Hi, we need a wearable support for camera operators who fly heavy two-handed gimbals. They hold 15 kg out in front all day, and their arms and backs give out before the shot does. I want an unpowered two-arm exoskeleton that makes a 15 kg rig float, with the weight on the hips. The operator should also be able to set it for a 10 kg rig on location. It has to work with any two-handed gimbal, with nothing bolted to it. Each hand needs a metre of travel up and down, from the hips to overhead, and each arm should sweep at least 90 degrees sideways. We'll want a 35 kg version later, so the back frame, arms and joints must already be strong enough for that.

Please keep it under 8 kg. With the arms pointing ahead, the operator must get through an 800 mm doorway. One size should fit everyone: 450 to 510 mm from belt to top of shoulder, and hips of 950 to 1,100 mm round. If someone lifts the camera out, the arms mustn't fly up into a face. If a loaded part breaks, nothing may be thrown off. Between takes there has to be somewhere to put the arms away. Expect sweat and dusty sets, but no rain.

We'll sell about 60 a year at around €4,500, so parts and labour together should stay below €1,800. How it's made and who makes it are up to you.

---

**What each hand needs**

15 kg over two hands is 7.5 kg, or 73.6 N each. The later 35 kg version puts 172 N on each hand. I size the springs for the first figure and the structure for the second.

Nothing may be bolted to the gimbal, so I lift the operator's wrists, each in a padded sling under an arm's tip. Over 60 x 80 mm of wrist, 73.6 N is 15 kPa. A sling hangs plumb by itself, and that settles the arm. A parallelogram arm would keep its end upright, but a hanging load doesn't need that. It would add a second bar and three more pivots a side. One tube on one pivot is enough. The cuff at its tip is 614 mm from the pivot's axis, and between stops at 75 degrees down and 60 up it travels 1,132 mm.

For the sweep, one vertical axis per side would keep the hand on a fixed circle, so the camera couldn't come closer to the body. I use two: a hinge at the spine, and a swivel 225 mm further out at the shoulder. The hinge turns 98 degrees and the swivel 180.

**Making the load float**

With the tube level, 73.6 N at 0.603 m needs 44 N m, plus the arm's own weight. A gas spring is compact, but its pull is nearly constant. On this geometry its lift at the hand would be 69 % of the level value at 60 degrees down, and 167 % at 60 up. A coil spring pulls harder as the arm drops, which is what's needed.

Each arm gets two extension springs, from an anchor above the pivot to a bracket just before the tube's bend. They are 27 mm outside, of 3.8 mm wire, with 3.27 N/mm on 165 N of initial tension. At the highest setting, tube level, each is 82 mm beyond its free length and pulls 432 N. Two of them at 61.5 mm from the pivot give 53 N m. Before the arm's weight, that lifts 85 N at 60 down, 88 N level and 85 N at 60 up. At the lower stop a spring pulls 617 N, and the wire sees 8 x 617 x 23.2 / (π x 3.8³) = 665 MPa. If one of the pair breaks, half their pull remains.

For lighter rigs I could slacken the springs. Bringing 53 N m down to 30 would take 58 mm of slack, but at the upper stop they are stretched only 25 mm, so they would close up and stop lifting. Instead the pivot moves, from 62 to 35 mm under the anchor. It sits in a carriage that an M8 screw drives along slots in the housing, and the thread holds its own setting.

The tube runs 24 mm under the pivot. At the lower stop and lowest setting the springs then clear it by about 3 mm. On the pivot's own line they would cut into it.

Formed hooks on springs would tire, so I cut close-wound spring from the metre length and screw each end onto a threaded plug. Spring by the metre is also a stock item, which suits the cost aim, though it must still be shot-peened and coated.

**When the camera goes, or a spring breaks**

An unloaded arm wants to rise. An oil damper inside each spring brakes only that direction. It is 16 mm across in a 19.4 mm bore. With a single damper an arm would fly up once that gave way, so the second is there to brake it alone. Each also keeps the halves of its spring in place if that breaks. The dampers mustn't be bent when the arm twists, so the plugs rock on their pin in the stirrup that hangs the springs on the anchor. Hard rubber pads on the carriage end the travel. To put an arm away, the operator swings the link back and parks the tube under a hip hook with a 64 mm throat.

**Swivel, hinge and link**

The load can stand 0.68 m from the swivel axis. At 35 kg that tilts the joint by 172 x 0.68 = 117 N m. Two sealed 6906 bearings stand 35 mm apart, so each takes 3.3 kN against a static rating of about 4.55 kN, a factor of 1.4. At 15 kg the factor is 3.2. The 30 mm shaft screws straight into the housing's deck and carries the tilt itself.

At the spine the worst lever is 0.91 m. With 35 kg that is 156 N m, on needle bearings 33 mm apart, so 4.7 kN each. They run on hardened 12 mm pins held between two caps.

The link rises 154 mm from hinge to boss, so the 188 mm housing can hang beside the shoulder blade. Cast links would need a pattern for each hand and thicker walls, and would still be machined at both ends. At 60 sets a year that saves little toward the €1,800. I mill them from 6061-T6 billet, pocket them from the front and bond in a cover, because a closed box resists twist far better than an open channel.

The tube is 6061-T6, 40 x 1.2 mm, with one bend. At 35 kg the moment just beyond the spring bracket is at most 172 x 0.36 = 62 N m, about 45 MPa, so the wall can stay thin.

**Getting the weight to the hips**

The lower frame is one piece of 3 mm 6061-T6: a folded channel up the spine and a band rolled round the hips. I estimate 100 MPa at the band's root with 15 kg and 200 with 35, against a yield of 276. An upper plate of 2 mm 5052 nests in the channel and carries the shoulder wings. At full forward reach the load stands about 0.6 m ahead of the belt studs, so it tips the frame onto the shoulder blades with roughly 147 x 0.6 / 0.35 = 250 N. Thick cushions spread that.

The spine block slides 115 mm on the frame and takes the plate with it, and the plate rises another 40. Three knobs clamp both. With the plate right up, a link swung 30 degrees forward of sideways would clear the wing by under 2 mm. So the hinge stops at 28, which adds 3.5 mm at 100 mm from its axis and leaves about 5. Thin, springy belt plates have six pairs of keyholes at 45 mm pitch for girth. An inflatable lumbar cushion has the only air line on the product, a hose to a hand bulb on the right.

**Making sixty a year**

The same rule covers the rest: no moulds or casting dies. Blocks, caps, housings, carriages and brackets are milled, with pocket corners to suit an ordinary end mill. Pins, shafts, knobs and collars are turned. Sheet is laser cut and then folded or rolled. Pads and straps are cut flat. Highly loaded small parts such as the carriage, stirrup, tube root and swivel shaft are 7075-T6. Bearings, springs, dampers, buckles and screws are bought. Anodising and paint guard the large aluminium parts against sweat.

**Putting it together**

The frame and plate are nested and clamped first. The links go between the hinge caps with their bearings, and the caps onto the spine block. Each tube gets its bracket, root and cuff, then its springs, stretched in a screw jig. With the arm raised at the most lift the springs are shortest, and there the stirrup is drawn onto its anchor pin. The swivel shaft then drops through the link into the housing. Pads and straps come last. The belt pads come off with three screws each.

**Check against the brief**

- 15 kg floating: to be tested. I estimate 70 to 84 N of net lift per arm between 60 down and 60 up, so the hands supply or resist up to about 10 N.
- Setting for 10 kg: to be tested. The range should reach down to about 8.5 kg.
- Structure for 35 kg: to be tested. The swivel bearings have only 1.4 in hand. So has the band's root against yield, and jolts and fatigue there have yet to be worked out. Stronger springs won't fit this bracket either, since the present ones stand 1 mm apart. That version needs a wider bracket, yoke and stirrup, and their room in the housing has to be worked out.
- Weight on the hips: to be tested on wearers.
- Any gimbal, nothing bolted on: met, since the slings hold only the wrists. Whether these bear 15 kPa all day has to be tried.
- A metre of travel, hips to overhead: missed. The tips travel 1,132 mm, but over the lowest 0.45 m of that the wrists would be below the belt. At the upper stop the slings hold the wrists only about 0.16 m above the shoulders, at face height. On a 450 mm back the arms sit 0.07 m lower than drawn, so only 1.13 - 0.52 = 0.61 m lies above the belt, and the arms must pivot 0.39 m higher, on taller links. The tubes then no longer get down under the hip hooks, which must stand higher too. The links' weight and the room beside the head have to be worked out.
- 90 degrees of sweep: met, 180 at the swivel alone.
- Under 8 kg: missed. I estimate 9.4 kg, of which the four springs are 1.5 and the four dampers 0.5, so at least 1.4 kg must come out, and more for the taller links. The housings, blocks and caps hardly weigh that much in all, so the frame, links and tubes must get lighter too, as far as 35 kg allows, and if that isn't enough, the buyer has to say which target gives way.
- 800 mm doorway: met without a rig, about 650 mm over the spring brackets, with the arms ahead and their tips drawn in until they almost touch. With the hands 400 mm apart on a rig it would be about 860, which misses. The links must then be swung back to draw the arms in, and how far has to be tried on wearers.
- Belt to shoulder 450 to 510: met, 409 to 563.
- Hips 950 to 1,100: to be tested, estimated 850 to 1,250.
- Released arm: missed. A damper may see 1,760 N of its rated 1,800, which is thin. Having two doesn't halve the load, since the flow valve that closes first takes nearly all of it. So both must be rated well above 1,800 N, and a make that still fits inside the springs has to be found. Their valves must also hold the rod to less than the present 0.06 m/s: at the least lift I estimate that an arm still meets its pad at over 2 m/s, with its sling at face height. How fast a working hand could then rise has to be worked out.
- Broken parts held: to be tested. The springs' life isn't shown either. I estimate up to 820 MPa on the inside of the coils, cycled by up to 490 from stop to stop, so it has to be worked out for the peened wire and then tested.
- A place for the arms: to be tested. Under the hooks the tube is bare only ahead of the spring brackets, and with both arms parked there the two tips nearly meet.
- Sweat and dust: to be tested. Only the swivel bearings are sealed, so the needle bearings will need cleaning, and seals must be found for them. Their pins are only blackened and need a finish that resists sweat.
- €1,800: not costed. Untooled parts, bought bearings and metre-length springs serve it; the milling hours are the risk, and must be quoted before release.

The model below doesn't yet have the stronger dampers with slower valves, the needle bearings' seals and pin finish, the taller links with their higher pivots and hooks, the lighter parts or the 35 kg version's wider spring brackets. It can't be released before the dampers, pivots and hooks are in and the weight is settled.

design.py (build123d, millimetres) builds the pieces and their assembly, and ends with product, the parts list, where each made piece names the folder of its shop programs. Its other words: bodies: what moves as one, the first standing still; joins: how the copies of a body hold; joints: a tree, each at 0 in the pose drawn; stops: copies that meet at the end of a range; loops: pins that close a linkage; springs: their two ends; order: each copy with the way it comes from, and how far; show: about six seconds of the product at work; stands: false if it is held, hung or bolted down; mounted: what a wall, door or bench holds; slings: cloth or cord fast to two bodies; carries: the load of its use; yearly: how many are made in a year; spec: the ratings, loads, sizes and flows of such a product; tools: tool points with their payload. Part 1 of 3:

FILE: design.py
"""Passive two-arm camera support exoskeleton: a back frame, and on each side a link, a swivel housing and a sprung tube."""
import functools
from itertools import combinations
from math import acos, asin, atan2, ceil, cos, degrees, hypot, pi, radians, sin, sqrt, tan

from build123d import *


SIDES = (1, -1)  # right, left
X, Y, Z = Vector(1, 0, 0), Vector(0, 1, 0), Vector(0, 0, 1)
DOWN = (Align.CENTER, Align.CENTER, Align.MAX)

# Back frame: x across, y toward the wearer from the crown of the channel, z up from the lower end
FRAME_T, PLATE_T, FRAME_TOE = 3, 2, 3
FRAME_FOLD_R, FOLD_R = 3 * FRAME_T, 5  # the lower frame is of hard sheet
CROWN, WEB_ANGLE = 22, 60  # half width of the channel's crown
CHANNEL_DEPTH = 20  # it keeps the wings clear of the links at their forward stops
WAIST = 46
SLOT_W, NECK, NECK_SLOT_W, NECK_HOLE = 11, 8, 9, 12  # the narrow slot holds the square neck of a DIN 603 M8 bolt, which is up to 8.58 wide
UPPER_SLOT, LOWER_SLOT = (212, 438), (86, 178)
SLOT_BRIDGE, PEG_HOLE = 16, 6.6  # across the lower slot, for the tip of the clamp block's screw
HIP_HALF, HIP_R, HIP_END = 192, 132, 184
BAND_TOP = [(0, 104, 22), (50, 103, 110), (110, 120, 200)]  # way round the roll, z, corner radius
BAND_BOTTOM = [(40, 26, 250), (115, 36, 300)]
BAND_Z = (32, 122)
STUD_Y, STUD_Z, STUD_HOLE = 162, (47, 105), 5.5
STUD_SQUARE = 5.8  # holds the square neck of a DIN 603 M5 bolt, which is up to 5.48 wide
BAND_HOLES = [(s, z) for s in (95, 150) for z in (50, 100)]  # square holes for accessories
PLATE_FOOT, BACK_TRAVEL = 214, 40  # how far the upper plate rises on the spine block's bolts
TONGUE_HALF, TONGUE_END = 14, 114  # the upper plate runs on down the channel, slotted for the clamp
BELT_SCREW_ROOM = 9  # between the studs, for the head of a screw of the belt pad
WING_CREASE, WING_FOLD = ((104, 345), (46, 462)), 27
TOP_CREASE, TOP_FOLD = 483, 16
WING_SCREWS, WING_HOLE = ((73, 355), (58, 402), (99, 497)), (63, 513)
STRAP_SLOT_AT, STRAP_SLOT_SLOPE = (114, 529), -0.55  # middle of the bar between the slots
STRAP_SLOT, STRAP_BAR = (46, 4), 6

# Spine hinge, J1
HINGE_X, HINGE_Y, HINGE_Z = 22.5, -34, 380
HINGE_RANGE, LINK_POSE = (-70, 28), (12, 8)  # forward of sideways
BLOCK_T, BLOCK_HALF, BLOCK_RIM = 12, 72, 6
KNUCKLE_AF, KNUCKLE_HALF, THRUST_T, THRUST_OD = 34, 23, 1.5, 21
CAP_GAP = KNUCKLE_HALF + THRUST_T + 0.1
CAP_NOSE = -57
KNOB_Z, KNOB_SEAT, KNOB_POCKET = 52, -34, 28
KNOB_WASHER = (8.4, 24, 2)
CAP_SCREW_X, CAP_SCREW_Z, CAP_SCREW_SEAT = 21, 52, -21
PIN_D, HINGE_PIN_L, HINGE_PIN_BORE = 12, 70, 7
HINGE_LUG, HINGE_LUG_H, GROOVE_R = (5.5, 14), 5, (11, 19.6)  # on both ends of the knuckle; its height in the cap
SLOT_WASHER = (30, 36, 4)
KNOB_L, KNOB_MODULE, KNOB_FLUTES = 32, 1.25, 19
CLAMP_KNOB_Z, CLAMP_KNOB_SEAT, CLAMP_SCREW_Z = 166, -6, 115
CLAMP_SCREW, CLAMP_SCREW_POCKET = (6, 10), 14  # its tip pegs the block to the frame, and stops short of the upper plate
CLAMP_SCREW_SEAT = FRAME_T - 0.5 - CLAMP_SCREW[1]

# Link: x outward, y forward, z up from the middle of the knuckle
LINK_L, BOSS_AF, BOSS_Z = 225, 58, (129, 179)
LINK_FRONT, LINK_LAND, LINK_BEVEL = 6, 3, 2.5
ELBOW = (74, -33, 39)  # where six facets meet
BACK_LEAN = (0.03, 0.11)  # of the large rear facet, along x and z
SHOULDER, CREST, ARMPIT, OUTER_ELBOW, INNER_ELBOW_Z, RISE_X = (85, 171), (172, 183), 137, (139, 13), 69, 26
BLEND, SMALL_BLEND = 5.2, 3.2  # in the hollow creases
BUFFER_AT, BUFFER_D = (84, 66), 10
POCKET_R, SKIN = 5.2, 2
LINK_ROOM = [(18, -20), (91, 1), (122, 20.5), (136, 55), (134.5, 112), (127.5, 137.5), (154, 131.5), (195, 131), (195, 177), (172, 181), (87, 169), (77, 46), (58, 46), (28, 20), (18, 20)]
LINK_FLOORS = (-3, -5.5, -7.5, -10, -12, -13.5, -15, -16.5, -18, -19, -20.5, -22.2, -23.2, -24.3, -25.5)
COVER_T, COVER_H, COVER_RIM, LEDGE, GLUE_GAP = 1.2, 8, 1.2, 0.5, 0.1

# Shoulder swivel, J2
SWIVEL_POSE = 32  # outward of straight ahead
SWIVEL_MIDDLE, SWIVEL_RANGE = 42, 90  # outward of square to the link, and each way from there
BALL_BEARING = (30, 47, 9)  # 6906
SWIVEL_GAP, RING_D, RING_LAND = 4, 50, 35
SWIVEL_CAP_AF, SWIVEL_CAP_H, SWIVEL_CAP_GAP = 60, 17, 2
PILOT_L, DECK, SPACER_D, LIP, SHAFT_PITCH = 3, 13, 33.5, 6, 1.5
DOG_R, DOG_ARC, DOG_TOP = (17.8, 21.7), 60, LIP - 0.6  # the housing's dog meets a tooth of the lip in the boss
BOSS_H = BOSS_Z[1] - BOSS_Z[0]

# Housing: x across, y along the arm, z up, with 0 at its top face
HOUSE_HALF, HOUSE_FRONT, HOUSE_SIDE, HOUSE_RIDGE, HOUSE_H = 33, 29, -20, -36, 188
BULGE_HALF, BULGE_Y, BULGE_Z, LEDGE_Z, SOLE_Y = 21.5, -47, (-93, -165), -75, (-4, 19)
ROOM_HALF, ROOM_FLOOR, ROOM_R = 28, -19, 8.2
SHELF_Z = (-93, -80)  # tapped for the lift screw
WELL_STEPS, NECK_STEPS = [(25.5, -35), (23.5, -39.5), (21, -44)], [(25, -21), (22, -22.5), (18.5, -24.3), (15, -26), (11.5, -28), (8.5, -30.5)]  # half width and floor, under and over the shelf
RIBS, RIB_PITCH, RIB_TOP, RIB_DEPTH = 10, 4.5, -120, 1
FLARE, FLARE_Z = 3.5, (-158, -174, -181)  # each cheek swells to a foot round the end of its slot
PIVOT_Y, ANCHOR_Z, LIFT_RANGE = 8, -65, (35, 62)  # the lift is set by the pivot's distance under the anchor
SLOT_END, SLOT_TAIL_W, SHOE = -165, 12, (16, 22)  # the slot narrows where the shoe stops
RECESS_W, RECESS_DEPTH = 24, 2
CHEEK = HOUSE_HALF - RECESS_DEPTH
LIFT_SCREW_Y, LIFT_SCREW_L, LIFT_PITCH = -26, 60, 1.25

# Arm lift, J3: x across, y along the tube, z up from the pivot
LIFT_STOPS, ARM_POSE, LIFT_SET = (-75, 60), (24.5, 27.5), 60
EYE_R, EYE_HALF, CRANK = 12, 15, 24  # the tube runs under the pivot, clear of the springs
CARRIAGE_R, CARRIAGE_HALF, CARRIAGE_H, CARRIAGE_LUG = 9.3, ROOM_HALF - 0.1, 26, (-15, -6)
PAD, BAR_FRONT, WASHER_SEAT = (24, 8, 6), -17, 0.5
TUBE_D, TUBE_WALL, TUBE_START, SPIGOT_L = 40, 1.2, 52, 36
STRAIGHT, BEND_R, BEND_ANGLE, TAIL, BEND_ROLL = 418, 180, 88, 160, 27
TUBE_HOLES = (183, 247, 311)  # along the tube from the start of the bend
CROSS_PIN, ROOT_PIN_Y, ROOT_PIN_L = 6, TUBE_START + 20, 45
BRACKET_Y, BRACKET_L, BRACKET_HALF, BRACKET_PIN_Y, BRACKET_PIN_L = 393, 30, 30, 14, 50
YOKE_Y, YOKE_H = 400, 35  # height over the tube's axis
YOKE_BUSH, YOKE_BACK, SET_SCREW = (8, 6), 9, (4, 6)
STIRRUP_PIN_Y, STIRRUP_IN, STIRRUP_OUT, STIRRUP_EYE = 82, 17, 22.5, 10
# The standard version's springs: 3.27 N/mm on the 165 N that close winding leaves. At the most lift an arm lifts 70 to 84 N beyond its own
# weight from 60 down to 60 up; at the least, 38 to 48 N. From stop to stop a spring runs from 250 to 615 N at most: 665 MPa, or 330 to 820 on the
# inside of its coils. Set for the rated load, a stroke from the hips to overhead cycles it by 370 MPa there, so it is shot-peened.
SPRING_OD, SPRING_WIRE, SPRING_COILS, SPRING_X = 27, 3.8, 52, 14
PLUG_D, PLUG_PITCH, PLUG_L, PLUG_COILS = 21.7, 4, 11, 2.5  # more coils at each end are screwed onto a plug
TANG_D, TANG_L, FINGER = 10, 16, 10  # a plug's tang, and how far in it is pinned
TANG_TIP, PLUG_HOLE, ROCK_BORE, ROCK_GAP = 9.1, 6.6, 11, 1  # a plug rocks on the stirrup's pin, with room round its neck and under its shoulder
DAMPER_D, DAMPER_L, DAMPER_ROD, DAMPER_ROD_L, DAMPER_SHUT, DAMPER_STUD = 16, 210, 8, 165, 215, (5, 7)
SLEEVE_OD, SLEEVE_L, SLEEVE_PLAY, TIP_RIM, CUFF_T, CUFF_ARC = 44, 42, 0.4, 54, 5, 310
LOOP_W, LOOP_NECK, LOOP_DROP, LOOP_R, LOOP_LAP = 25, 72, 160, 46, 40
SLING_W, SLING_T, SLING_LIP = 60, 5, 15  # the padded part of the loop, and how far it runs up each side

# Harness
WEB_T, WEB_W, FOAM_T = 1.5, 38, 8
CUSHION_T, CLOTH_T, CLOTH_R, HEM = 12, 0.5, 1, 7  # soft foam on the firm foam of a pad, and its cover
PAD_NUT = (5.5, 5, 14, 1)  # barrel and flange, each across and long
PLY = WEB_T + 0.05
SHOULDER_TOP, SHOULDER_SLOPE, CHEST_Y = (140, 200, 597), 8, 300
BELT_T, BELT_L, BELT_H, BELT_R, BELT_FREE_R, BELT_ROLL, BELT_NOTCH = 0.8, 300, 105, 125, 200, 115, 14
BELT_PAD_H, BELT_PAD_ENDS, HIP_PAD_ROLL = 125, (8, 2), 54  # a belt pad runs on behind its roll, and beyond the plate's front end
KEYHOLES, FIRST_KEYHOLE, KEYHOLE_PITCH, KEYHOLE_D, RIVET_S = 6, 15, 45, 14, 290
HOOK_D, HOOK_R, HOOK_X, HOOK_Z, HOOK_DROP = 10, 37, 206, (33, 130), 33
HOOK_WALL = 1
SADDLE_D, BUCKLE_LEAN, TAB_L = 20, 26, 36
BLADDER, BLADDER_Z, LUMBAR_PAD, LUMBAR_TONGUE = (96, 16, 100), 160, (190, 108), (80, 25)

# Drawn cup needle bearing HK1212
NEEDLE_BORE = 12  # shaft diameter, inside the needles
NEEDLE_OD = 18  # outside diameter, once pressed in
NEEDLE_L = 12  # width
NEEDLE_NEEDLE = 2  # needle diameter
NEEDLE_N = 17  # needles
NEEDLE_WALL = 1.0  # cup wall

NEEDLE_SEAT = NEEDLE_OD - 0.025  # R6, as drawn cups want in light metal; they run on h6 pins
BALL_SEAT, BALL_SLIP = BALL_BEARING[1] - 0.015, BALL_BEARING[1] + 0.04  # the lower bearing is pressed in (M7), the upper one bonded

# Side-release buckle for 38 mm webbing
BUCKLE_STRAP = 38  # width of the strap
BUCKLE_W = 43.5  # width
BUCKLE_H = 8.5  # thickness
BUCKLE_L = 63  # length, closed
BUCKLE_SOCKET = 41  # length of the socket
BUCKLE_SLOT = 4  # length of a strap slot
BUCKLE_BAR = 4  # width of a strap bar
BUCKLE_WALL = 1.5  # wall over the prongs
BUCKLE_RING = 7.5  # length of the socket's closed mouth


# Shapes that many pieces share

def outline(points, plane=Plane.XY):
    """A face through corners (x, y) or (x, y, radius)."""
    corners = []
    for before, here, after in zip([points[-1], *points], points, [*points[1:], points[0]]):
        p, a, b = (Vector(q[0], q[1]) for q in (here, before, after))
        a, b = (a - p).normalized(), (b - p).normalized()
        r, half = here[2] if len(here) > 2 else 0, radians(a.get_angle(b)) / 2
        corners.append([p + a * (r / tan(half)), p + (a + b).normalized() * (r / sin(half) - r), p + b * (r / tan(half))] if r else [p])
    edges = []
    for here, after in zip(corners, [*corners[1:], corners[0]]):
        if len(here) == 3:
            edges.append(Edge.make_three_point_arc(*here))
        if (after[0] - here[-1]).length > 1e-6:
            edges.append(Edge.make_line(here[-1], after[0]))
    face = Face(Wire(edges))
    return plane * (face if face.normal_at().Z > 0 else -face)


def both_sides(half):
    """The right half of an outline, followed by its mirror image."""
    return [*half, *((-p[0], *p[1:]) for p in reversed(half) if p[0])]


def box(x0, x1, y0, y1, r=0):
    return outline([(x0, y0, r), (x1, y0, r), (x1, y1, r), (x0, y1, r)])


def disc(x, y, d):
    return Pos(x, y) * Face(Wire.make_circle(d / 2))


def sector(inner, outer, middle, arc):
    """Part of a ring, by its radii and angles."""
    wedge = outline([(0, 0), *(swung(2 * outer, 0, middle + k * arc / 2) for k in (-1, 0, 1))])
    return ((disc(0, 0, 2 * outer) - disc(0, 0, 2 * inner)) & wedge).faces()[0]


def swung(y, z, angle):
    a = radians(angle)
    return y * cos(a) - z * sin(a), y * sin(a) + z * cos(a)


def faceted(corners):
    """The convex solid whose facets join these corners."""
    corners, faces = [Vector(c) for c in dict.fromkeys(corners)], {}
    for a, b, c in combinations(corners, 3):
        normal = (b - a).cross(c - a)
        if normal.length < 1e-6:
            continue
        heights = [normal.normalized().dot(p - a) for p in corners]
        on = tuple(i for i, h in enumerate(heights) if abs(h) < 1e-6)
        if (max(heights) < 1e-6 or min(heights) > -1e-6) and on not in faces:
            plane = Plane(sum((corners[i] for i in on), Vector()) / len(on), z_dir=normal)
            ring = sorted((corners[i] for i in on), key=lambda p: atan2(*tuple(plane.to_local_coords(p))[1::-1]))
            turn = lambda i: (ring[i] - ring[i - 1]).cross(ring[(i + 1) % len(ring)] - ring[i]).dot(plane.z_dir)
            faces[on] = Face(Wire.make_polygon([p for i, p in enumerate(ring) if turn(i) > 1e-6]))
    return Solid(Shell(list(faces.values())))


def turned(profile):
    """A solid about z from corners (diameter, z) or (diameter, z, radius)."""
    with BuildPart() as part:
        with BuildSketch(Plane.XZ):
            add(outline([(p[0] / 2, *p[1:]) for p in profile]))
        revolve(axis=Axis.Z)
    return part.part


def ring(bore, outside, width, edge=0.3):
    return turned([(bore, edge), (bore + 2 * edge, 0), (outside - 2 * edge, 0), (outside, edge), (outside, width - edge),
                   (outside - 2 * edge, width), (bore + 2 * edge, width), (bore, width - edge)])


def washer(d, outside, t):
    return turned([(d, 0), (outside, 0), (outside, t), (d, t)])


def bore(start, way, d, depth, point=False):
    """What a drill takes out; with point, it ends in the drill's cone."""
    tip = depth + (d / 2 / tan(radians(70)) if point else 0)
    return Plane(start, z_dir=way) * turned([(0, 0), (d, 0), (d, depth), (0, tip)])


def rounded_room(face, r):
    """The face as a cutter leaves it: with round corners."""
    return offset(offset(face, -r, kind=Kind.INTERSECTION, mode=Mode.PRIVATE), r, mode=Mode.PRIVATE)


def stepped_pocket(body, mouth, floors, top):
    """A pocket from y = top, whose steps follow the back of the body at a skin's distance."""
    steps = []
    for floor in floors:
        back = Plane.XZ.offset(SKIN - floor)
        room = back.to_local_coords(section(body, back, mode=Mode.PRIVATE)) & mouth
        steps.append(extrude(Plane.XZ.offset(-floor) * rounded_room(room, POCKET_R), top - floor, dir=Y, mode=Mode.PRIVATE))
    return steps


def along(origin, z, x=None):
    return Location(Plane(origin, x_dir=x, z_dir=z))


class Panel:
    """A flat stretch of a folded sheet. place carries the blank's coordinates to the piece; its underside is z = 0."""

    def __init__(self, t, place, inside=(0, 0)):
        self.t, self.place, self.inside, self.folds = t, place, Vector(inside), []
        self.plane = Plane(place)

    def flat(self, point, way=None):
        """Where a point lies on the blank, carried onto this panel along way."""
        normal, point = self.plane.z_dir, Vector(point)
        way = normal if way is None else way
        return self.plane.to_local_coords(point - way * (normal.dot(point - self.plane.origin) / normal.dot(way)))

    def seen(self, x, z, r=0):
        """The corner of the blank that lies at x and z as seen from behind."""
        return (*tuple(self.flat((x, 0, z), Y))[:2], r)

    def at(self, point, lift=0):
        return self.plane.from_local_coords((*tuple(point)[:2], lift))

    def bend(self, start, way, angle, r, half=2000):
        """Folds what lies beyond start, and within half to each side of it, up if the angle is positive. Gives the next panel."""
        frame = Plane(Vector(start), x_dir=way, z_dir=Z)
        k = 0.38 if r <= self.t else 0.43 if r <= 3 * self.t else 0.5
        allowance = radians(abs(angle)) * (r + k * self.t)
        centre = self.t + r if angle > 0 else -r
        fold = dict(frame=frame, angle=angle, r=r, k=k, allowance=allowance, centre=centre, half=half)
        fold["panel"] = Panel(self.t, self.curled(fold, allowance), frame.from_local_coords((allowance, 0, 0)))
        self.folds.append(fold)
        return fold["panel"]

    def curled(self, fold, s):
        """The place of the blank's line that lies s into a bend."""
        frame, centre = Location(fold["frame"]), fold["centre"]
        turn = Rot(0, -fold["angle"] * s / fold["allowance"], 0)
        return self.place * frame * Pos(0, 0, centre) * turn * Pos(-s, 0, -centre) * frame.inverse()

    def fold(self, origin, normal, r):
        """Folds the sheet until its underside lies in the plane through origin."""
        normal = self.plane.to_local_coords(self.plane.origin + Vector(normal).normalized())
        across = Vector(normal.X, normal.Y).normalized()
        reach = (self.plane.to_local_coords(Vector(origin)) - self.inside).dot(normal) / across.dot(normal)
        way = across * (1 if reach > 0 else -1)
        angle = degrees(acos(normal.Z)) * (-1 if reach > 0 else 1)
        setback = (r + self.t * (angle > 0)) * tan(radians(abs(angle)) / 2)
        return self.bend(self.inside + way * (abs(reach) - setback), way, angle, r)

    def solids(self, blank):
        out = []
        for fold in self.folds:
            frame, allowance, half = Location(fold["frame"]), fold["allowance"], fold["half"]
            zone, beyond = (Sketch([blank]) & (frame * box(a, b, -half, half)) for a, b in ((0, allowance), (allowance, 2000)))
            blank = Sketch([blank]) - frame * box(0, 2000, -half, half)
            fold["zone"] = zone
            for face in zone.faces():
                out += self.bent(fold, frame.inverse() * face)
            out += fold["panel"].solids(beyond)
        return out + [self.place * Solid.extrude(face, Z * self.t) for face in blank.faces()]

    def bent(self, fold, face):
        allowance, frame = fold["allowance"], Location(fold["frame"])
        size = face.bounding_box()

        def section(s):
            ends = [v.Y for v in face.vertices() if abs(v.X - s) < 1e-4]
            ys = ends if len(ends) > 1 else [v.Y for v in Compound([*face.intersect(Edge.make_line((s, -2000), (s, 2000)))]).vertices()]
            return self.curled(fold, s) * frame * Wire.make_polygon([(s, min(ys), 0), (s, max(ys), 0), (s, max(ys), self.t), (s, min(ys), self.t)])

        if abs(face.area - allowance * size.size.Y) < 1e-4:
            hinge = Plane(self.place * frame)
            axis = Axis(hinge.from_local_coords((0, 0, fold["centre"])), hinge.y_dir * (-1 if fold["angle"] > 0 else 1))
            return [Solid.revolve(Face(section(0)), abs(fold["angle"]), axis)]
        stations, out = [0], []
        for s in sorted(v.X for v in face.vertices()):
            stations += [s] * (stations[-1] + 10 < s < allowance - 10)
        for a, b in zip(stations, [*stations[1:], allowance]):
            steps = max(4, ceil(abs(fold["angle"]) * (b - a) / allowance / 10), ceil((b - a) / 8))
            out.append(Solid.make_loft([section(a + (b - a) * i / steps) for i in range(steps + 1)]))
        return out

    def bends(self):
        """Every fold from this panel on, the outermost first."""
        return [f for fold in self.folds for f in (*fold["panel"].bends(), fold)]


def folded(base, blank, rolled_holes=()):
    """The sheet as folded. rolled_holes: (panel, fold, face on the blank) for holes that lie in a roll."""
    with BuildPart() as sheet:
        add(base.solids(blank))
        for panel, fold, hole in rolled_holes:
            s = fold["frame"].to_local_coords(hole.center()).X
            place = fold["panel"].place if s > fold["allowance"] else panel.curled(fold, max(s, 0))
            extrude(place * Pos(0, 0, -1) * hole, base.t + 3, dir=Plane(place).z_dir, mode=Mode.SUBTRACT)
    return sheet.part


def folds_along(panel, start, way, steps):
    """Folds a strap square to its length. steps: angle, radius, and the straight that follows. Gives the last panel and the end of its straight."""
    for angle, r, run in steps:
        after = panel.bend(start, way, angle, r)
        panel, start = after, start + way * (panel.folds[-1]["allowance"] + run)
    return panel, start


def joggle(rise, angle, r, t):
    """The two steps that set a strap off by rise: upward, if the angle is positive."""
    slant = radians(abs(angle))
    return [(angle, r, (rise - (2 * r + t) * (1 - cos(slant))) / sin(slant)), (-angle, r, 0)]


def rear_panel(t, y, z=250):
    return Panel(t, along((0, y, 0), Y, -X), (0, z))


# Back frame

def channel(base, crown, y, side, r):
    """The web and the flange on one side of the spine's channel."""
    a = radians(WEB_ANGLE)
    web = base.fold((side * crown, y, 0), (-side * sin(a), cos(a), 0), r)
    return web, web.fold((0, y + CHANNEL_DEPTH, 0), Y, r)


def lower_frame():
    """The weight reaches the belt through the studs, and twists the band's root: 100 MPa with 15 kg and 200 with 35, of the 276 that 6061-T6 bears."""
    base = rear_panel(FRAME_T, 0)
    web, flange = channel(base, CROWN, 0, 1, FRAME_FOLD_R)
    end = flange.fold((HIP_HALF, 0, 0), -X, HIP_R - FRAME_T)
    other = channel(base, CROWN, 0, -1, FRAME_FOLD_R)[1]
    other.fold((-HIP_HALF, 0, 0), X, HIP_R - FRAME_T)
    roll = flange.folds[0]["frame"].origin.X
    tail, stud = (end.flat((HIP_HALF, y, 0)).X for y in (HIP_END, STUD_Y))
    half = [base.seen(9, 2, 4), base.seen(12, -FRAME_TOE, 4), web.seen(25, -FRAME_TOE), flange.seen(38, 3),
            *((roll - s, z, r) for s, z, r in BAND_BOTTOM), (tail, BAND_Z[0], 10), (tail, BAND_Z[1], 10),
            *((roll - s, z, r) for s, z, r in BAND_TOP[:0:-1]), flange.seen(WAIST, BAND_TOP[0][1], 47),
            flange.seen(WAIST, 400, 60), flange.seen(40, 466, 3), base.seen(16, 459, 3), base.seen(11, 452, 3)]
    blank = outline(both_sides(half))
    slots = UPPER_SLOT, (LOWER_SLOT[0], CLAMP_SCREW_Z - SLOT_BRIDGE / 2), (CLAMP_SCREW_Z + SLOT_BRIDGE / 2, LOWER_SLOT[1])
    blank -= [disc(0, CLAMP_SCREW_Z, PEG_HOLE), *(box(-SLOT_W / 2, SLOT_W / 2, *slot, 1) for slot in slots)]
    h = STUD_SQUARE / 2
    blank -= [box(side * stud - h, side * stud + h, z - h, z + h) for side in SIDES for z in STUD_Z]
    blank -= [disc(side * stud, sum(STUD_Z) / 2, BELT_SCREW_ROOM) for side in SIDES]
    rolled = [(panel, panel.folds[0], box(side * (roll - s) - h, side * (roll - s) + h, z - h, z + h))
              for panel, side in ((flange, 1), (other, -1)) for s, z in BAND_HOLES]
    return base, blank, rolled


def make_lower_frame():
    return folded(*lower_frame())


WING_Y = FRAME_T + CHANNEL_DEPTH  # the upper plate's flanges lie on the lower frame's


def wing_planes(side, inward=0):
    """Origin and inward normal of a wing's side facet and top facet, this far inside its outer face."""
    low, high = (Vector(x, WING_Y, z) for x, z in WING_CREASE)
    first = Y.rotate(Axis((0, 0, 0), high - low), WING_FOLD)
    corner = Vector(high.X, WING_Y - first.Z / first.Y * (TOP_CREASE - high.Z), TOP_CREASE)
    second = first.rotate(Axis((0, 0, 0), first.cross(Z)), -TOP_FOLD)
    flip = lambda v: Vector(side * v.X, v.Y, v.Z)
    return (flip(high + first * inward), flip(first)), (flip(corner + second * inward), flip(second))


def wing(flange, side, r, inward=0, top_inward=0):
    first, second = wing_planes(side, inward)[0], wing_planes(side, top_inward)[1]
    facet = flange.fold(*first, r)
    facet.inside = facet.flat((side * 100, 0, 430), Y)
    return facet, facet.fold(*second, r)


def strap_bar(side):
    """The middle of the bar between a wing's slots, on its inner face: x up the strap, z toward the wearer."""
    origin, normal = wing_planes(side)[1]
    on = lambda x, z: Vector(side * x, origin.Y - (normal.X * (side * x - origin.X) + normal.Z * (z - origin.Z)) / normal.Y, z)
    x, z = STRAP_SLOT_AT
    way = (on(x + 1, z + STRAP_SLOT_SLOPE) - on(x, z)).cross(normal) * side
    return Plane(on(x, z) + normal * PLATE_T, x_dir=way, z_dir=normal)


def upper_plate():
    base = rear_panel(PLATE_T, FRAME_T)
    panels = {}
    for side in SIDES:
        flange = channel(base, CROWN - FRAME_T, FRAME_T, side, FOLD_R)[1]
        flange.inside = flange.flat((side * 40, 0, 300), Y)
        panels[side] = (flange, *wing(flange, side, FOLD_R))
    flange, facet, top = panels[1]
    half = [base.seen(TONGUE_HALF, TONGUE_END, 5), base.seen(TONGUE_HALF, PLATE_FOOT, 3),
            flange.seen(WAIST, PLATE_FOOT, 5), flange.seen(68, 312, 60),
            flange.seen(106, 340, 4), facet.seen(112, 364, 10), facet.seen(141, 474, 10), top.seen(149, 527, 12), top.seen(82, 564, 15),
            top.seen(66, 527, 12), top.seen(55, 519, 8), flange.seen(41, 471), base.seen(15, 462, 3), base.seen(10, 456, 3)]
    blank = outline(both_sides(half))
    h, upper_bolt, lower_bolt = NECK_SLOT_W / 2, HINGE_Z + KNOB_Z, HINGE_Z - KNOB_Z
    holes = [box(-h, h, upper_bolt - BACK_TRAVEL - NECK / 2, upper_bolt + NECK / 2), box(-h, h, CLAMP_KNOB_Z - BACK_TRAVEL - NECK, lower_bolt + NECK)]
    for side, (flange, facet, top) in panels.items():
        holes += [disc(*panel.seen(side * x, z)[:2], 4.5) for panel, (x, z) in zip((flange, flange, top, top), (*WING_SCREWS, WING_HOLE))]
        bar = top.place.inverse() * Location(strap_bar(side).offset(-PLATE_T))
        holes += [bar * box(way * STRAP_BAR / 2, way * (STRAP_BAR / 2 + STRAP_SLOT[1]), -STRAP_SLOT[0] / 2, STRAP_SLOT[0] / 2, 1) for way in SIDES]
    return base, blank - holes, ()


def make_upper_plate():
    return folded(*upper_plate())


def wing_screws():
    """The seats of the screws that hold the back pad, z outward."""
    seats = []
    for side in SIDES:
        for (x, z), (origin, normal) in zip(WING_SCREWS, [(Vector(0, WING_Y, 0), Y)] * 2 + [wing_planes(side)[1]]):
            panel = Panel(PLATE_T, along(origin, normal))
            seats.append(along(panel.at(panel.seen(side * x, z)), -normal))
    return seats


def saddle_room():
    """The room that the channel takes in a block that rides on it."""
    depth = 12
    section = outline(both_sides([(CROWN + 0.3, 0, SMALL_BLEND), (CROWN + 0.3 + depth / tan(radians(WEB_ANGLE)), depth)]))
    return extrude(section, 200, dir=Z, both=True, mode=Mode.PRIVATE)


def mirrored(corners, z_too=False):
    return [(side * x, y, way * z) for x, y, z in corners for side in SIDES for way in (SIDES if z_too else (1,))]


BLOCK_ROOM, BLOCK_FLOORS = [(37, -41), (41.5, -25), (41.5, 25), (37, 41)], (-2, -4, -6, -8, -10)
BLOCK_WINDOW, BLOCK_END_ROOM = (-27, 27, -20, 20, 6), (-14, 14, 59.5, 70.1)


def make_spine_block():
    rim = [(17, BLOCK_HALF), (38, 48), (44, 26)]
    body = faceted(mirrored([(x, y, z) for x, z in rim for y in (BLOCK_RIM, 0)] + [(15.5, -BLOCK_T, BLOCK_HALF), (29, -BLOCK_T, 52), (32, -BLOCK_T, 26)], True))
    with BuildPart() as block:
        add(body)
        add(saddle_room(), mode=Mode.SUBTRACT)
        for step in stepped_pocket(body, outline(both_sides(BLOCK_ROOM)), BLOCK_FLOORS, BLOCK_RIM):
            add(step, mode=Mode.SUBTRACT)
        extrude(Plane.XZ * box(*BLOCK_WINDOW), BLOCK_T, mode=Mode.SUBTRACT)
        for way in SIDES:
            extrude(Plane.XZ * Rot(0, 0, 90 - way * 90) * box(*BLOCK_END_ROOM, POCKET_R), -BLOCK_FLOORS[-1], mode=Mode.SUBTRACT)
            add(bore((0, 10, way * KNOB_Z), -Y, NECK_HOLE, 30), mode=Mode.SUBTRACT)
            add([bore((side * CAP_SCREW_X, 10, way * CAP_SCREW_Z), -Y, 6, 30) for side in SIDES], mode=Mode.SUBTRACT)
    return block.part


CAP_PIN_DEPTH = HINGE_PIN_L / 2 - CAP_GAP + 0.1
GROOVE_DEPTH = HINGE_LUG_H + 0.3
CAP_ROOM, CAP_FLOOR = (-26, 26, 32, 45), -25


def stop_groove():
    """About the right hinge: its flat ends stop the knuckle's lug."""
    back, forward = HINGE_RANGE
    way = disc(0, 0, 2 * GROOVE_R[1]) - disc(0, 0, 2 * GROOVE_R[0])
    ends = [Rot(0, 0, back) * box(-30, 30, HINGE_LUG[1] / 2, 30), Rot(0, 0, forward) * box(-30, 30, -30, -HINGE_LUG[1] / 2)]
    return rounded_room(way - ends, 1.7)


def make_hinge_cap():
    """Above the knuckles and, turned over, below them."""
    slope = lambda y: BLOCK_HALF + (y + BLOCK_T) * 0.87
    face = [(x, y, slope(y)) for x, y in ((15.5, -BLOCK_T), (28.5, -36), (17, CAP_NOSE))]
    foot = [(x, y, z) for x, y in ((32, -BLOCK_T), (38, -28), (38, -40), (30, -50), (17, CAP_NOSE)) for z in (CAP_GAP, CAP_GAP + 3)]
    with BuildPart() as cap:
        add(faceted(mirrored(face + foot + [(29, -BLOCK_T, 52)])))
        add([bore((0, KNOB_SEAT, KNOB_Z), -Y, KNOB_POCKET, 40), bore((0, 0, KNOB_Z), -Y, 8.5, 40)], mode=Mode.SUBTRACT)
        extrude(Plane.XZ * box(*CAP_ROOM, 4.2), -CAP_FLOOR, mode=Mode.SUBTRACT)
        for side in SIDES:
            add([bore((side * CAP_SCREW_X, CAP_SCREW_SEAT, CAP_SCREW_Z), -Y, 11, 40), bore((side * CAP_SCREW_X, 0, CAP_SCREW_Z), -Y, 6.6, 40),
                 bore((side * HINGE_X, HINGE_Y, CAP_GAP), Z, PIN_D, CAP_PIN_DEPTH)], mode=Mode.SUBTRACT)
        groove = Pos(HINGE_X, HINGE_Y, CAP_GAP) * stop_groove()
        extrude(groove + mirror(groove, Plane.YZ, mode=Mode.PRIVATE), GROOVE_DEPTH, dir=Z, mode=Mode.SUBTRACT)
    return cap.part


CLAMP_ROOM = [(8.5, 123.5), (8.5, 110), (22, 110), (35.5, 136.5), (35.5, 151.5), (26, 165), (16, 165), (15, 158), (7, 150.5)]
CLAMP_FLOORS = (-3, -6, -9, -12, -15, -18, -21, -24, -27, -30)


def make_clamp_block():
    rim = [(13, 187), (38, 152), (38, 136), (21, 103)]
    body = faceted(mirrored([(x, y, z) for x, z in rim for y in (BLOCK_RIM, -2)] + [(21, -17, 171), (13, -32, 155), (13, -32, 130)]))
    with BuildPart() as block:
        add(body)
        add(saddle_room(), mode=Mode.SUBTRACT)
        add([bore((0, CLAMP_KNOB_SEAT, CLAMP_KNOB_Z), -Y, KNOB_POCKET, 40), bore((0, 1, CLAMP_KNOB_Z), -Y, NECK_HOLE, 40),
             bore((0, CLAMP_SCREW_SEAT, CLAMP_SCREW_Z), -Y, CLAMP_SCREW_POCKET, 40), bore((0, 1, CLAMP_SCREW_Z), -Y, CLAMP_SCREW[0], 40)], mode=Mode.SUBTRACT)
        for step in stepped_pocket(body, outline(both_sides(CLAMP_ROOM)), CLAMP_FLOORS, BLOCK_RIM):
            add(step, mode=Mode.SUBTRACT)
    return block.part


KNOB_D = KNOB_MODULE * (KNOB_FLUTES + 2)
KNOB_PROFILE = [(8, 0), (KNOB_D - 6.5, 0), (KNOB_D, 2), (KNOB_D, KNOB_L - 7), (15, KNOB_L), (11, KNOB_L), (11, KNOB_L - 12), (8, KNOB_L - 12)]


def make_knob():
    """Its flutes are hobbed, so their flanks are involutes."""
    pitch = KNOB_MODULE * KNOB_FLUTES / 2
    base, root, tip = pitch * cos(radians(20)), pitch - 1.25 * KNOB_MODULE, KNOB_D / 2 + 0.3
    involute = lambda r: tan(acos(base / r)) - acos(base / r)
    half_gap = lambda r: pi / 2 / KNOB_FLUTES - involute(pitch) + involute(max(r, base))
    flank = [(r * cos(half_gap(r)), r * sin(half_gap(r))) for r in (base, pitch, tip)]
    with BuildPart() as knob:
        add(turned(KNOB_PROFILE))
        with BuildSketch(mode=Mode.PRIVATE) as flute:
            with BuildLine():
                ThreePointArc(*flank)
                FilletPolyline((flank[0][0], flank[0][1]), (root, flank[0][1] - 0.05), (root, 0.05 - flank[0][1]), (flank[0][0], -flank[0][1]), radius=0.5)
                ThreePointArc(*((x, -y) for x, y in flank))
                Line(flank[2], (flank[2][0], -flank[2][1]))
            make_face()
        with BuildSketch():
            with PolarLocations(0, KNOB_FLUTES):
                add(flute.sketch)
        extrude(amount=KNOB_L, mode=Mode.SUBTRACT)
    return knob.part


def slot_washer_blank():
    w, h, _ = SLOT_WASHER
    return box(-w / 2, w / 2, -h / 2, h / 2, 4) - box(*[-NECK_SLOT_W / 2, NECK_SLOT_W / 2] * 2)


def make_slot_washer():  # it takes a bolt's pull out to the channel's webs
    return flat_piece(slot_washer_blank(), SLOT_WASHER[2])


HINGE_PIN_PROFILE = [(PIN_D - 1, -HINGE_PIN_L / 2), (PIN_D, 0.8 - HINGE_PIN_L / 2), (PIN_D, HINGE_PIN_L / 2 - 0.8), (PIN_D - 1, HINGE_PIN_L / 2)]


def make_hinge_pin():
    return turned([*HINGE_PIN_PROFILE, (HINGE_PIN_BORE, HINGE_PIN_L / 2), (HINGE_PIN_BORE, -HINGE_PIN_L / 2)])


def make_thrust_washer():
    return washer(PIN_D + 0.2, THRUST_OD, THRUST_T)


# Link

def on_back(x, z):
    return x, ELBOW[1] + BACK_LEAN[0] * (x - ELBOW[0]) + BACK_LEAN[1] * (z - ELBOW[2]), z


def hollow_creases(part, least=25):
    """The edges at which two facets meet in a hollow."""
    found = []
    for edge in part.edges().filter_by(GeomType.LINE):
        a, b = (face.normal_at(edge @ 0.5) for face in part.faces() if any(edge.is_same(e) for e in face.edges()))
        if a.get_angle(b) > least and part.is_inside(edge @ 0.5 + (a - b).normalized() * 0.2):
            found.append(edge)
    return found


def blend(part, crease, r):
    """The web that a ball leaves in a hollow crease, cut off flush with the rims of both facets."""
    facets = [face for face in part.faces() if any(crease.is_same(e) for e in face.edges())]
    (a, b), way = (face.normal_at() for face in facets), crease % 0
    start, middle = crease @ 0 - way * r, (a + b).normalized()
    centre = start + middle * (r / middle.dot(a))
    arc = Edge.make_three_point_arc(*(centre - n * r for n in (a, middle, b)))
    web = Solid.extrude(Face(Wire([arc, Edge.make_line(arc @ 1, start), Edge.make_line(start, arc @ 0)])), way * (crease.length + 2 * r))
    for end, inward in ((crease @ 0, way), (crease @ 1, -way)):
        rims = [next(e % 0 for e in face.edges() if e.distance_to(end) < 1e-6 and not e.is_same(crease)) for face in facets]
        normal = rims[0].cross(rims[1])
        web = web.split(Plane(end, z_dir=normal * normal.dot(inward)), Keep.TOP)
    return web


def octagon(x, across):
    """Its corners, anticlockwise from the flat that faces +x."""
    return [Vector(x, 0) + Vector(swung(across / 2, across / 2 * tan(pi / 8), 45 * k)) for k in range(8)]


def at_heights(points, *heights):
    return [(p.X, p.Y, z) for p in points for z in heights]


@functools.cache
def link_body():
    front = lambda *points: [(x, y, z) for x, z in points for y in (LINK_FRONT, LINK_LAND)]
    flat = KNUCKLE_AF / 2
    corner = flat * tan(pi / 8)
    on_arm = lambda x, z: (x, -flat + (ELBOW[1] + flat) * (x - corner) / (ELBOW[0] - corner), z)
    inner = (ELBOW[0] + (SHOULDER[0] - ELBOW[0]) * (INNER_ELBOW_Z - ELBOW[2]) / (SHOULDER[1] - ELBOW[2]), INNER_ELBOW_Z)
    armpit, heel, ankle = (ARMPIT, BOSS_Z[0]), (flat, -KNUCKLE_HALF), (RISE_X, KNUCKLE_HALF)
    ends, shoulders = ([side * z for side in SIDES] for z in (KNUCKLE_HALF, KNUCKLE_HALF - LINK_BEVEL))
    run_out = Vector(corner, LINK_BEVEL - flat)
    beam = [SHOULDER, CREST, (LINK_L - BOSS_AF / 2, BOSS_Z[1]), (LINK_L - BOSS_AF / 2, BOSS_Z[0]), armpit]
    neck = [(x, z) for x in (LINK_L - BOSS_AF / 2, LINK_L) for z in BOSS_Z]
    with BuildPart() as link:
        for points in (beam, neck):
            add(faceted([on_back(*p) for p in points] + [(x, LINK_FRONT, z) for x, z in points]))
        add(faceted([ELBOW, on_back(*SHOULDER), on_back(*armpit), *front(OUTER_ELBOW), *((x, LINK_FRONT, z) for x, z in (inner, SHOULDER, armpit))]))
        add(faceted([ELBOW, on_arm(*heel), on_arm(*ankle), *front(OUTER_ELBOW), *((x, LINK_FRONT, z) for x, z in (inner, heel, ankle))]))
        add(faceted([on_arm(*heel), on_arm(*ankle), *(on_arm(corner, z) for z in shoulders), *at_heights([run_out, Vector(corner, LINK_FRONT)], *ends),
                     *((x, LINK_FRONT, z) for x, z in (heel, ankle))]))
        rim, land = octagon(0, KNUCKLE_AF), octagon(0, KNUCKLE_AF - 2 * LINK_BEVEL)  # the bevels of knuckle and boss run out toward the arm
        add(faceted(at_heights(rim, *shoulders) + at_heights([*rim[:5], land[5], run_out, rim[7]], *ends)))
        rim, land = octagon(LINK_L, BOSS_AF), octagon(LINK_L, BOSS_AF - 2 * LINK_BEVEL)
        top = [*land[:3], (rim[2] + rim[3] * 3) / 4, rim[3], rim[4], (rim[5] + rim[4] * 3) / 4, *land[5:]]
        add(faceted(at_heights(rim, BOSS_Z[0], BOSS_Z[1] - LINK_BEVEL) + at_heights(top, BOSS_Z[1])))
    return link.part


LIP_D, TOOTH_RELIEF = BALL_BEARING[1] - 3, 3.4
TOOTH_AT, TOOTH_ARC = 90 - SWIVEL_MIDDLE, 360 - 2 * SWIVEL_RANGE - DOG_ARC
TOOTH_ROOTS = [swung(DOG_R[1], way * TOOTH_RELIEF / 2, TOOTH_AT + way * TOOTH_ARC / 2) for way in SIDES]
SPACER_L = BOSS_H - LIP - 2 * BALL_BEARING[2]
KNUCKLE_RELIEF, BOSS_RELIEF = (25, 18), (52, 20)  # undercuts between the bearings, across and long
BOSS_MIDDLE = BOSS_Z[0] + LIP + BALL_BEARING[2] + SPACER_L / 2
BUFFER_SEAT = on_back(*BUFFER_AT)[1] + 1.5


def cover_outline(inset=0):
    """The rebate round the link's pocket, or a line this far inside it."""
    rebate = outline([(x, z, POCKET_R + 1) for x, z in LINK_ROOM])
    return offset(rebate, -inset, mode=Mode.PRIVATE) if inset else rebate


@functools.cache
def make_right_link():
    with BuildPart() as link:
        add(link_body())
        add([blend(link_body(), e, BLEND) for e in hollow_creases(link_body()) if (e @ 0.5).Y < LINK_LAND])
        for step in stepped_pocket(link_body(), cover_outline(LEDGE), LINK_FLOORS, LINK_FRONT):
            add(step, mode=Mode.SUBTRACT)
        extrude(Plane.XZ.offset(-LINK_FRONT) * cover_outline(), COVER_H, dir=-Y, mode=Mode.SUBTRACT)
        add(bore((BUFFER_AT[0], BUFFER_SEAT, BUFFER_AT[1]), -Y, BUFFER_D + 0.4, 6), mode=Mode.SUBTRACT)
        d, h = NEEDLE_SEAT, KNUCKLE_HALF
        add(turned([(0, -h), (d + 0.6, -h), (d, 0.3 - h), (d, h - 0.3), (d + 0.6, h), (0, h)]), mode=Mode.SUBTRACT)
        lug = box(-KNUCKLE_AF / 2, HINGE_LUG[0] - KNUCKLE_AF / 2, -HINGE_LUG[1] / 2, HINGE_LUG[1] / 2)
        extrude(lug, CAP_GAP + HINGE_LUG_H, dir=Z, both=True)
        (low, high), step = BOSS_Z, BOSS_Z[0] + LIP + BALL_BEARING[2]
        with Locations((LINK_L, 0, 0)):  # both bearings slide in from above; the lower one is pressed only by its own width, down to a lip
            add(turned([(0, low), (LIP_D, low), (LIP_D, low + LIP), (BALL_SEAT, low + LIP), (BALL_SEAT, step), (BALL_SLIP, step),
                        (BALL_SLIP, high - 0.4), (BALL_SLIP + 0.8, high), (0, high)]), mode=Mode.SUBTRACT)
        add([bore((x, 0, z - length / 2), Z, d, length) for x, z, (d, length) in ((0, 0, KNUCKLE_RELIEF), (LINK_L, BOSS_MIDDLE, BOSS_RELIEF))], mode=Mode.SUBTRACT)
        extrude(Pos(LINK_L, 0, low) * sector(DOG_R[0], LIP_D / 2 + 1, TOOTH_AT, TOOTH_ARC), DOG_TOP, dir=Z)
        add([bore((LINK_L + x, y, low), Z, TOOTH_RELIEF, LIP) for x, y in TOOTH_ROOTS], mode=Mode.SUBTRACT)
    return link.part


def make_left_link():
    with BuildPart() as link:
        add(mirror(make_right_link(), Plane.XZ, mode=Mode.PRIVATE))
    return link.part


def flat_piece(blank, t):
    with BuildPart() as piece:
        extrude(blank, t, dir=Z)
    return piece.part


def make_right_cover():
    """Bonded in flush by its rim, after anodising, it closes the link to a box against twist."""
    with BuildPart() as cover:
        extrude(Plane.XZ.offset(-LINK_FRONT) * cover_outline(GLUE_GAP), COVER_H, dir=-Y)
        extrude(Plane.XZ.offset(COVER_T - LINK_FRONT) * cover_outline(GLUE_GAP + COVER_RIM), COVER_H, dir=-Y, mode=Mode.SUBTRACT)
    return cover.part


def make_left_cover():
    with BuildPart() as cover:
        add(mirror(make_right_cover(), Plane.XZ, mode=Mode.PRIVATE))
    return cover.part


# Shoulder swivel

SHAFT_D = BALL_BEARING[0]
SWIVEL_CAP_Z = SWIVEL_GAP + BOSS_H + SWIVEL_CAP_GAP
SWIVEL_TOP = SWIVEL_CAP_Z + SWIVEL_CAP_H
SWIVEL_HOLLOW, SWIVEL_CEILING, SWIVEL_FOOT = 24, SWIVEL_CAP_Z + 1, 0.5 - DECK
SWIVEL_DISH = [(54, SWIVEL_TOP), (52, SWIVEL_TOP - 14), (0, SWIVEL_TOP - 14)]
SWIVEL_BLANK_D = 66
SWIVEL_PROFILE = [(SHAFT_D - 2, SWIVEL_FOOT), (SHAFT_D, SWIVEL_FOOT + 1), (SHAFT_D, SWIVEL_CAP_Z - SWIVEL_CAP_GAP),
                  (RING_LAND, SWIVEL_CAP_Z - SWIVEL_CAP_GAP), (RING_LAND, SWIVEL_CAP_Z), (SWIVEL_CAP_AF - 1, SWIVEL_CAP_Z),
                  (SWIVEL_BLANK_D, SWIVEL_CAP_Z + 2), (SWIVEL_BLANK_D, SWIVEL_TOP - 2), (SWIVEL_CAP_AF - 1, SWIVEL_TOP)]


def make_swivel_shaft():
    """Its foot, M30 x 1.5, is screwed through the housing's deck, so the shaft itself bears the tilting moment. Tightened to 100 N m
    by its eight-sided cap, with thread locker, it draws both inner rings, the spacer and the bright ring down on the housing."""
    with BuildPart() as shaft:
        add(turned([(0, SWIVEL_CEILING), (SWIVEL_HOLLOW, SWIVEL_CEILING), (SWIVEL_HOLLOW, SWIVEL_FOOT), *SWIVEL_PROFILE, *SWIVEL_DISH]))
        with BuildSketch(Plane.XY.offset(SWIVEL_FOOT)):
            RegularPolygon(SWIVEL_CAP_AF / 2, 8, major_radius=False, rotation=22.5)
        extrude(amount=SWIVEL_TOP - SWIVEL_FOOT, mode=Mode.INTERSECT)
    return shaft.part


RING_PROFILE = [(SHAFT_D + 0.1, 0), (RING_D, 0), (RING_D, 1), (RING_D - 3, SWIVEL_GAP - 1.5), (RING_LAND, SWIVEL_GAP - 1.5), (RING_LAND, SWIVEL_GAP + LIP), (SHAFT_D + 0.1, SWIVEL_GAP + LIP)]

def make_swivel_ring():
    with BuildPart() as bright:
        add(turned(RING_PROFILE))
        with BuildSketch():  # for the housing's dog
            with BuildLine():
                way = CenterArc((0, 0), sum(DOG_R) / 2, -90 - DOG_ARC / 2, DOG_ARC, mode=Mode.PRIVATE)
            SlotArc(way, DOG_R[1] - DOG_R[0] + 0.4)
        extrude(amount=SWIVEL_GAP, mode=Mode.SUBTRACT)
    return bright.part


SPACER_BORE, SPACER_FLANGE = SHAFT_D + 0.1, LIP_D - 0.6
SPACER_PROFILE = [(SPACER_BORE, 0), (SPACER_D, 0), (SPACER_D, SPACER_L / 2 - 1), (SPACER_FLANGE, SPACER_L / 2 - 1), (SPACER_FLANGE, SPACER_L / 2 + 1),
                  (SPACER_D, SPACER_L / 2 + 1), (SPACER_D, SPACER_L), (SPACER_BORE + 1, SPACER_L), (SPACER_BORE, SPACER_L - 0.5)]
OUTER_SPACER_D = BALL_BEARING[1] - 0.1


def make_swivel_spacer():  # its flange keeps it in the middle until the shaft is in
    return turned(SPACER_PROFILE)


def make_outer_spacer():  # as long as the inner one, it is the upper bearing's shoulder
    return washer(LIP_D, OUTER_SPACER_D, SPACER_L)


HOUSE_SIDES = [(HOUSE_HALF, HOUSE_SIDE), (HOUSE_HALF, HOUSE_FRONT - 5), (HOUSE_HALF - 4, HOUSE_FRONT)]
RIB_Z = [RIB_TOP - k * RIB_PITCH for k in range(RIBS)]
SLOT_Z = [ANCHOR_Z - b for b in LIFT_RANGE]
BROW_HALF, BROW_Y = 24, 21  # the deck is notched, so that the stirrup is still free when the arm is 7 degrees into its pad
LOFT_HALF, LOFT_Z, EAVES = 30.5, -48, (19, -17, -7)  # the room is wider above the anchor, and runs up beside the shaft


def make_housing():
    with BuildPart() as neck:
        with BuildSketch(Plane.XY.offset(BULGE_Z[0] - 5)):
            add(outline(both_sides([(0, HOUSE_RIDGE), *HOUSE_SIDES])))
        extrude(amount=5 - BULGE_Z[0])
        chamfer(neck.faces().sort_by(Axis.Z)[-1].edges(), 4.5, 8, reference=neck.faces().sort_by(Axis.Z)[-1])
    with BuildPart() as housing:
        with BuildSketch(Plane.XY.offset(-HOUSE_H)):
            flared = lambda a, b: (HOUSE_HALF + FLARE, b[1] + (b[1] - a[1]) * FLARE / (b[0] - a[0]))  # a corner facet runs on to the foot
            back, front = (BULGE_HALF, BULGE_Y), HOUSE_SIDES[2]
            add(outline(both_sides([back, flared(back, (HOUSE_HALF, HOUSE_SIDE - 3.5)), flared(front, HOUSE_SIDES[1]), front])))
        extrude(amount=HOUSE_H)
        rear_view = [(CHEEK, -HOUSE_H), (HOUSE_HALF + FLARE, FLARE_Z[2]), (HOUSE_HALF + FLARE, FLARE_Z[1]), (HOUSE_HALF, FLARE_Z[0]), (HOUSE_HALF, 0)]
        extrude(outline(both_sides(rear_view), Plane.XZ), -BULGE_Y + 1, both=True, mode=Mode.INTERSECT)
        side_view = [(HOUSE_SIDE + 6, LEDGE_Z + 4), (BULGE_Y, BULGE_Z[0]), (BULGE_Y, BULGE_Z[1]), *((y, -HOUSE_H) for y in SOLE_Y), (HOUSE_FRONT, 12 - HOUSE_H), (HOUSE_FRONT, LEDGE_Z + 4)]
        extrude(outline(side_view, Plane.YZ), HOUSE_HALF + FLARE + 1, both=True, mode=Mode.INTERSECT)
        add(neck.part)
        fillet(hollow_creases(housing.part), SMALL_BLEND)
        rooms = [(ROOM_HALF, ROOM_FLOOR, -250, -DECK), (LOFT_HALF, ROOM_FLOOR, LOFT_Z, -DECK), (HOUSE_HALF + ROOM_R, HOUSE_FRONT - 3, LOFT_Z, EAVES[2]), (BROW_HALF, BROW_Y, -60, 20),
                 *((*step, -250, SHELF_Z[0] - k) for k, step in enumerate(WELL_STEPS)), *((*step, SHELF_Z[1], -DECK) for step in NECK_STEPS)]
        for half, floor, bottom, top in rooms:
            extrude(Plane.XZ.offset(-floor) * box(-half, half, bottom, top, ROOM_R), HOUSE_FRONT - floor, dir=Y, mode=Mode.SUBTRACT)
        inner, floor, top = EAVES
        for side in SIDES:
            extrude(Plane.XZ.offset(-floor) * box(side * inner, side * LOFT_HALF, -30, top, POCKET_R), HOUSE_FRONT - floor, dir=Y, mode=Mode.SUBTRACT)
        add([bore((0, 0, 0), -Z, SHAFT_D, DECK + 1), bore((0, LIFT_SCREW_Y, SHELF_Z[0] - 1), Z, 8, SHELF_Z[1] - SHELF_Z[0] + 4),
             bore((-40, PIVOT_Y, ANCHOR_Z), X, PIN_D, 80)], mode=Mode.SUBTRACT)
        extrude(sector(*DOG_R, -90, DOG_ARC), SWIVEL_GAP + DOG_TOP, dir=Z)
        with BuildSketch(Plane.YZ):
            with Locations((PIVOT_Y, sum(SLOT_Z) / 2)):
                SlotOverall(SLOT_Z[0] - SLOT_Z[1] + SHOE[1], SHOE[0], rotation=90)
            with Locations((PIVOT_Y, (SLOT_Z[1] + SLOT_END) / 2)):
                SlotCenterToCenter(SLOT_Z[1] - SLOT_END, SLOT_TAIL_W, rotation=90)
        extrude(amount=HOUSE_HALF + FLARE, both=True, mode=Mode.SUBTRACT)
        for side in SIDES:
            with BuildSketch(Plane.YZ.offset(side * CHEEK)):
                with Locations((PIVOT_Y, (ANCHOR_Z + SLOT_END) / 2)):
                    SlotCenterToCenter(ANCHOR_Z - SLOT_END, RECESS_W, rotation=90)
            extrude(amount=side * (RECESS_DEPTH + FLARE + 0.2), taper=-45, mode=Mode.SUBTRACT)
        with BuildSketch(Plane.YZ):
            add([outline([(BULGE_Y + RIB_DEPTH, z), (BULGE_Y - 1, z + RIB_DEPTH + 1), (BULGE_Y - 1, z - RIB_DEPTH - 1)]) for z in RIB_Z])
        extrude(amount=HOUSE_HALF, both=True, mode=Mode.SUBTRACT)
    return housing.part


# Arm lift

CARRIAGE_BACK, LUG_Y = ROOM_FLOOR - PIVOT_Y + 0.1, LIFT_SCREW_Y - PIVOT_Y
CARRIAGE_IN, CARRIAGE_WEB, FORK_LEAD = EYE_HALF - WASHER_SEAT + THRUST_T + 0.1, 22, (0.7, 2)
LUG_HALF, LUG_END = 9, LUG_Y - 8
CHEEK_HOLE_AT, CHEEK_HOLE = (-17.5, 1), 12


def make_carriage():
    """Carries the pivot up and down the housing's slots."""
    with BuildPart() as carriage:
        with BuildSketch(Plane.YZ):
            with BuildLine():
                eye = CenterArc((0, 0), CARRIAGE_R, -50, 100)
                Polyline(eye @ 1, (BAR_FRONT, CARRIAGE_H), (CARRIAGE_BACK, CARRIAGE_H), (CARRIAGE_BACK, -CARRIAGE_H), (BAR_FRONT, -CARRIAGE_H), eye @ 0)
            make_face()
            Circle(PIN_D / 2, mode=Mode.SUBTRACT)
            with Locations(CHEEK_HOLE_AT):
                Circle(CHEEK_HOLE / 2, mode=Mode.SUBTRACT)
        extrude(amount=CARRIAGE_HALF, both=True)
        fork = both_sides([(CARRIAGE_IN, BAR_FRONT), (CARRIAGE_IN, CARRIAGE_R - FORK_LEAD[1]), (CARRIAGE_IN + 2 * FORK_LEAD[0], CARRIAGE_R + FORK_LEAD[1])])
        extrude(outline(fork), CARRIAGE_H, both=True, mode=Mode.SUBTRACT)
        gap = both_sides([(CARRIAGE_IN, CARRIAGE_LUG[1], 4.2), (CARRIAGE_IN, 8, 5), (CARRIAGE_WEB, 14, 5), (CARRIAGE_WEB, 40)])
        extrude(outline(gap, Plane.XZ), 40, both=True, mode=Mode.SUBTRACT)
        extrude(Pos(0, 0, CARRIAGE_LUG[0]) * box(-LUG_HALF, LUG_HALF, LUG_END, CARRIAGE_BACK + 1), CARRIAGE_LUG[1] - CARRIAGE_LUG[0], dir=Z)
        add(bore((0, LUG_Y, -20), Z, 8.4, 30), mode=Mode.SUBTRACT)
    return carriage.part


SHOE_T = CHEEK - ROOM_HALF


def make_pivot_shoe():
    """On each end of the pivot pin, it gives the slot a flat to bear on. Its wall is only squeezed between pin and slot, by 34 MPa at most."""
    with BuildPart() as shoe:
        with BuildSketch():
            SlotOverall(SHOE[1], SHOE[0] - 0.08)
            Circle(PIN_D / 2, mode=Mode.SUBTRACT)
        extrude(amount=SHOE_T)
    return shoe.part


def pad_blank():
    return box(-PAD[0] / 2, PAD[0] / 2, -PAD[1] / 2, PAD[1] / 2, 1)


def make_stop_pad():  # 90 Shore A
    return flat_piece(pad_blank(), PAD[2])


CROSS_PIN_L = 2 * CHEEK + 0.2
PIN_PROFILE = [(PIN_D - 1, -CROSS_PIN_L / 2), (PIN_D, 0.8 - CROSS_PIN_L / 2), (PIN_D, CROSS_PIN_L / 2 - 0.8), (PIN_D - 1, CROSS_PIN_L / 2)]
PIN_TAP = 14


def make_pivot_pin():
    half = CROSS_PIN_L / 2
    return turned([*PIN_PROFILE, (8, half), (8, half - PIN_TAP), (6.8, half - PIN_TAP), (6.8, PIN_TAP - half), (8, PIN_TAP - half), (8, -half)])


HEAD_T = 3
HEAD_PROFILE = [(8.4, 0), (22, 0), (22, 1.2), (18, HEAD_T), (8.4, HEAD_T)]


def make_pivot_head():
    return turned(HEAD_PROFILE)


SPIGOT_D, SPIGOT_BORE = TUBE_D - 2 * TUBE_WALL - 0.1, 34.5


def root_profile():
    """Side view of the root: the eye, a heel for the upper stop, and a neck whose flat meets the lower one."""
    low, high = (-angle for angle in LIFT_STOPS)
    sole, toe, flat = CARRIAGE_LUG[1] + PAD[2], BAR_FRONT - PAD[1] - 0.5, BAR_FRONT + PAD[2]
    heel = [swung(y, z, high) for y, z in ((0, sole), (toe, sole), (toe, 5), (-8, 8))]
    neck = [swung(-EYE_R, 0, low), swung(flat, -16, low), (*swung(flat, -28, low), 5), (TUBE_START - 7, -CRANK - TUBE_D / 2), (TUBE_START, -CRANK - TUBE_D / 2),
            (TUBE_START, TUBE_D / 2 - CRANK), (24, TUBE_D / 2 - CRANK, 10), swung(EYE_R, 0, 48)]
    with BuildSketch() as profile:
        Circle(EYE_R)
        add([outline(heel), outline(neck)])
        fillet([profile.vertices().sort_by_distance(swung(y, z, high))[0] for y, z in ((-EYE_R, sole), (-9, 8))], SMALL_BLEND)
    return profile.sketch.faces()[0]


ROOT_WINDOW = [(20.5, -8.5, 4.2), (48.5, -40.5, 4.2), (48.5, -8, 4.2)]
WASHER_POCKET = THRUST_OD + 0.1


def make_tube_root():
    with BuildPart() as root:
        extrude(Plane.YZ * root_profile(), EYE_HALF, dir=X, both=True)
        with Locations(along((0, TUBE_START, -CRANK), Y)):
            add(turned([(0, 0), (SPIGOT_D, 0), (SPIGOT_D, SPIGOT_L - 1), (SPIGOT_D - 2, SPIGOT_L), (SPIGOT_BORE, SPIGOT_L), (SPIGOT_BORE, 2), (0, 2)]))
        extrude(Plane.YZ * outline(ROOT_WINDOW), EYE_HALF, dir=X, both=True, mode=Mode.SUBTRACT)
        d, h = NEEDLE_SEAT, EYE_HALF - WASHER_SEAT
        with Locations(along((0, 0, 0), X)):
            add(turned([(0, -h), (d + 0.6, -h), (d, 0.3 - h), (d, h - 0.3), (d + 0.6, h), (0, h)]), mode=Mode.SUBTRACT)
        add([bore((side * h, 0, 0), X * side, WASHER_POCKET, 1) for side in SIDES], mode=Mode.SUBTRACT)
        add(bore((-30, ROOT_PIN_Y, -CRANK), X, CROSS_PIN, 60), mode=Mode.SUBTRACT)
    return root.part
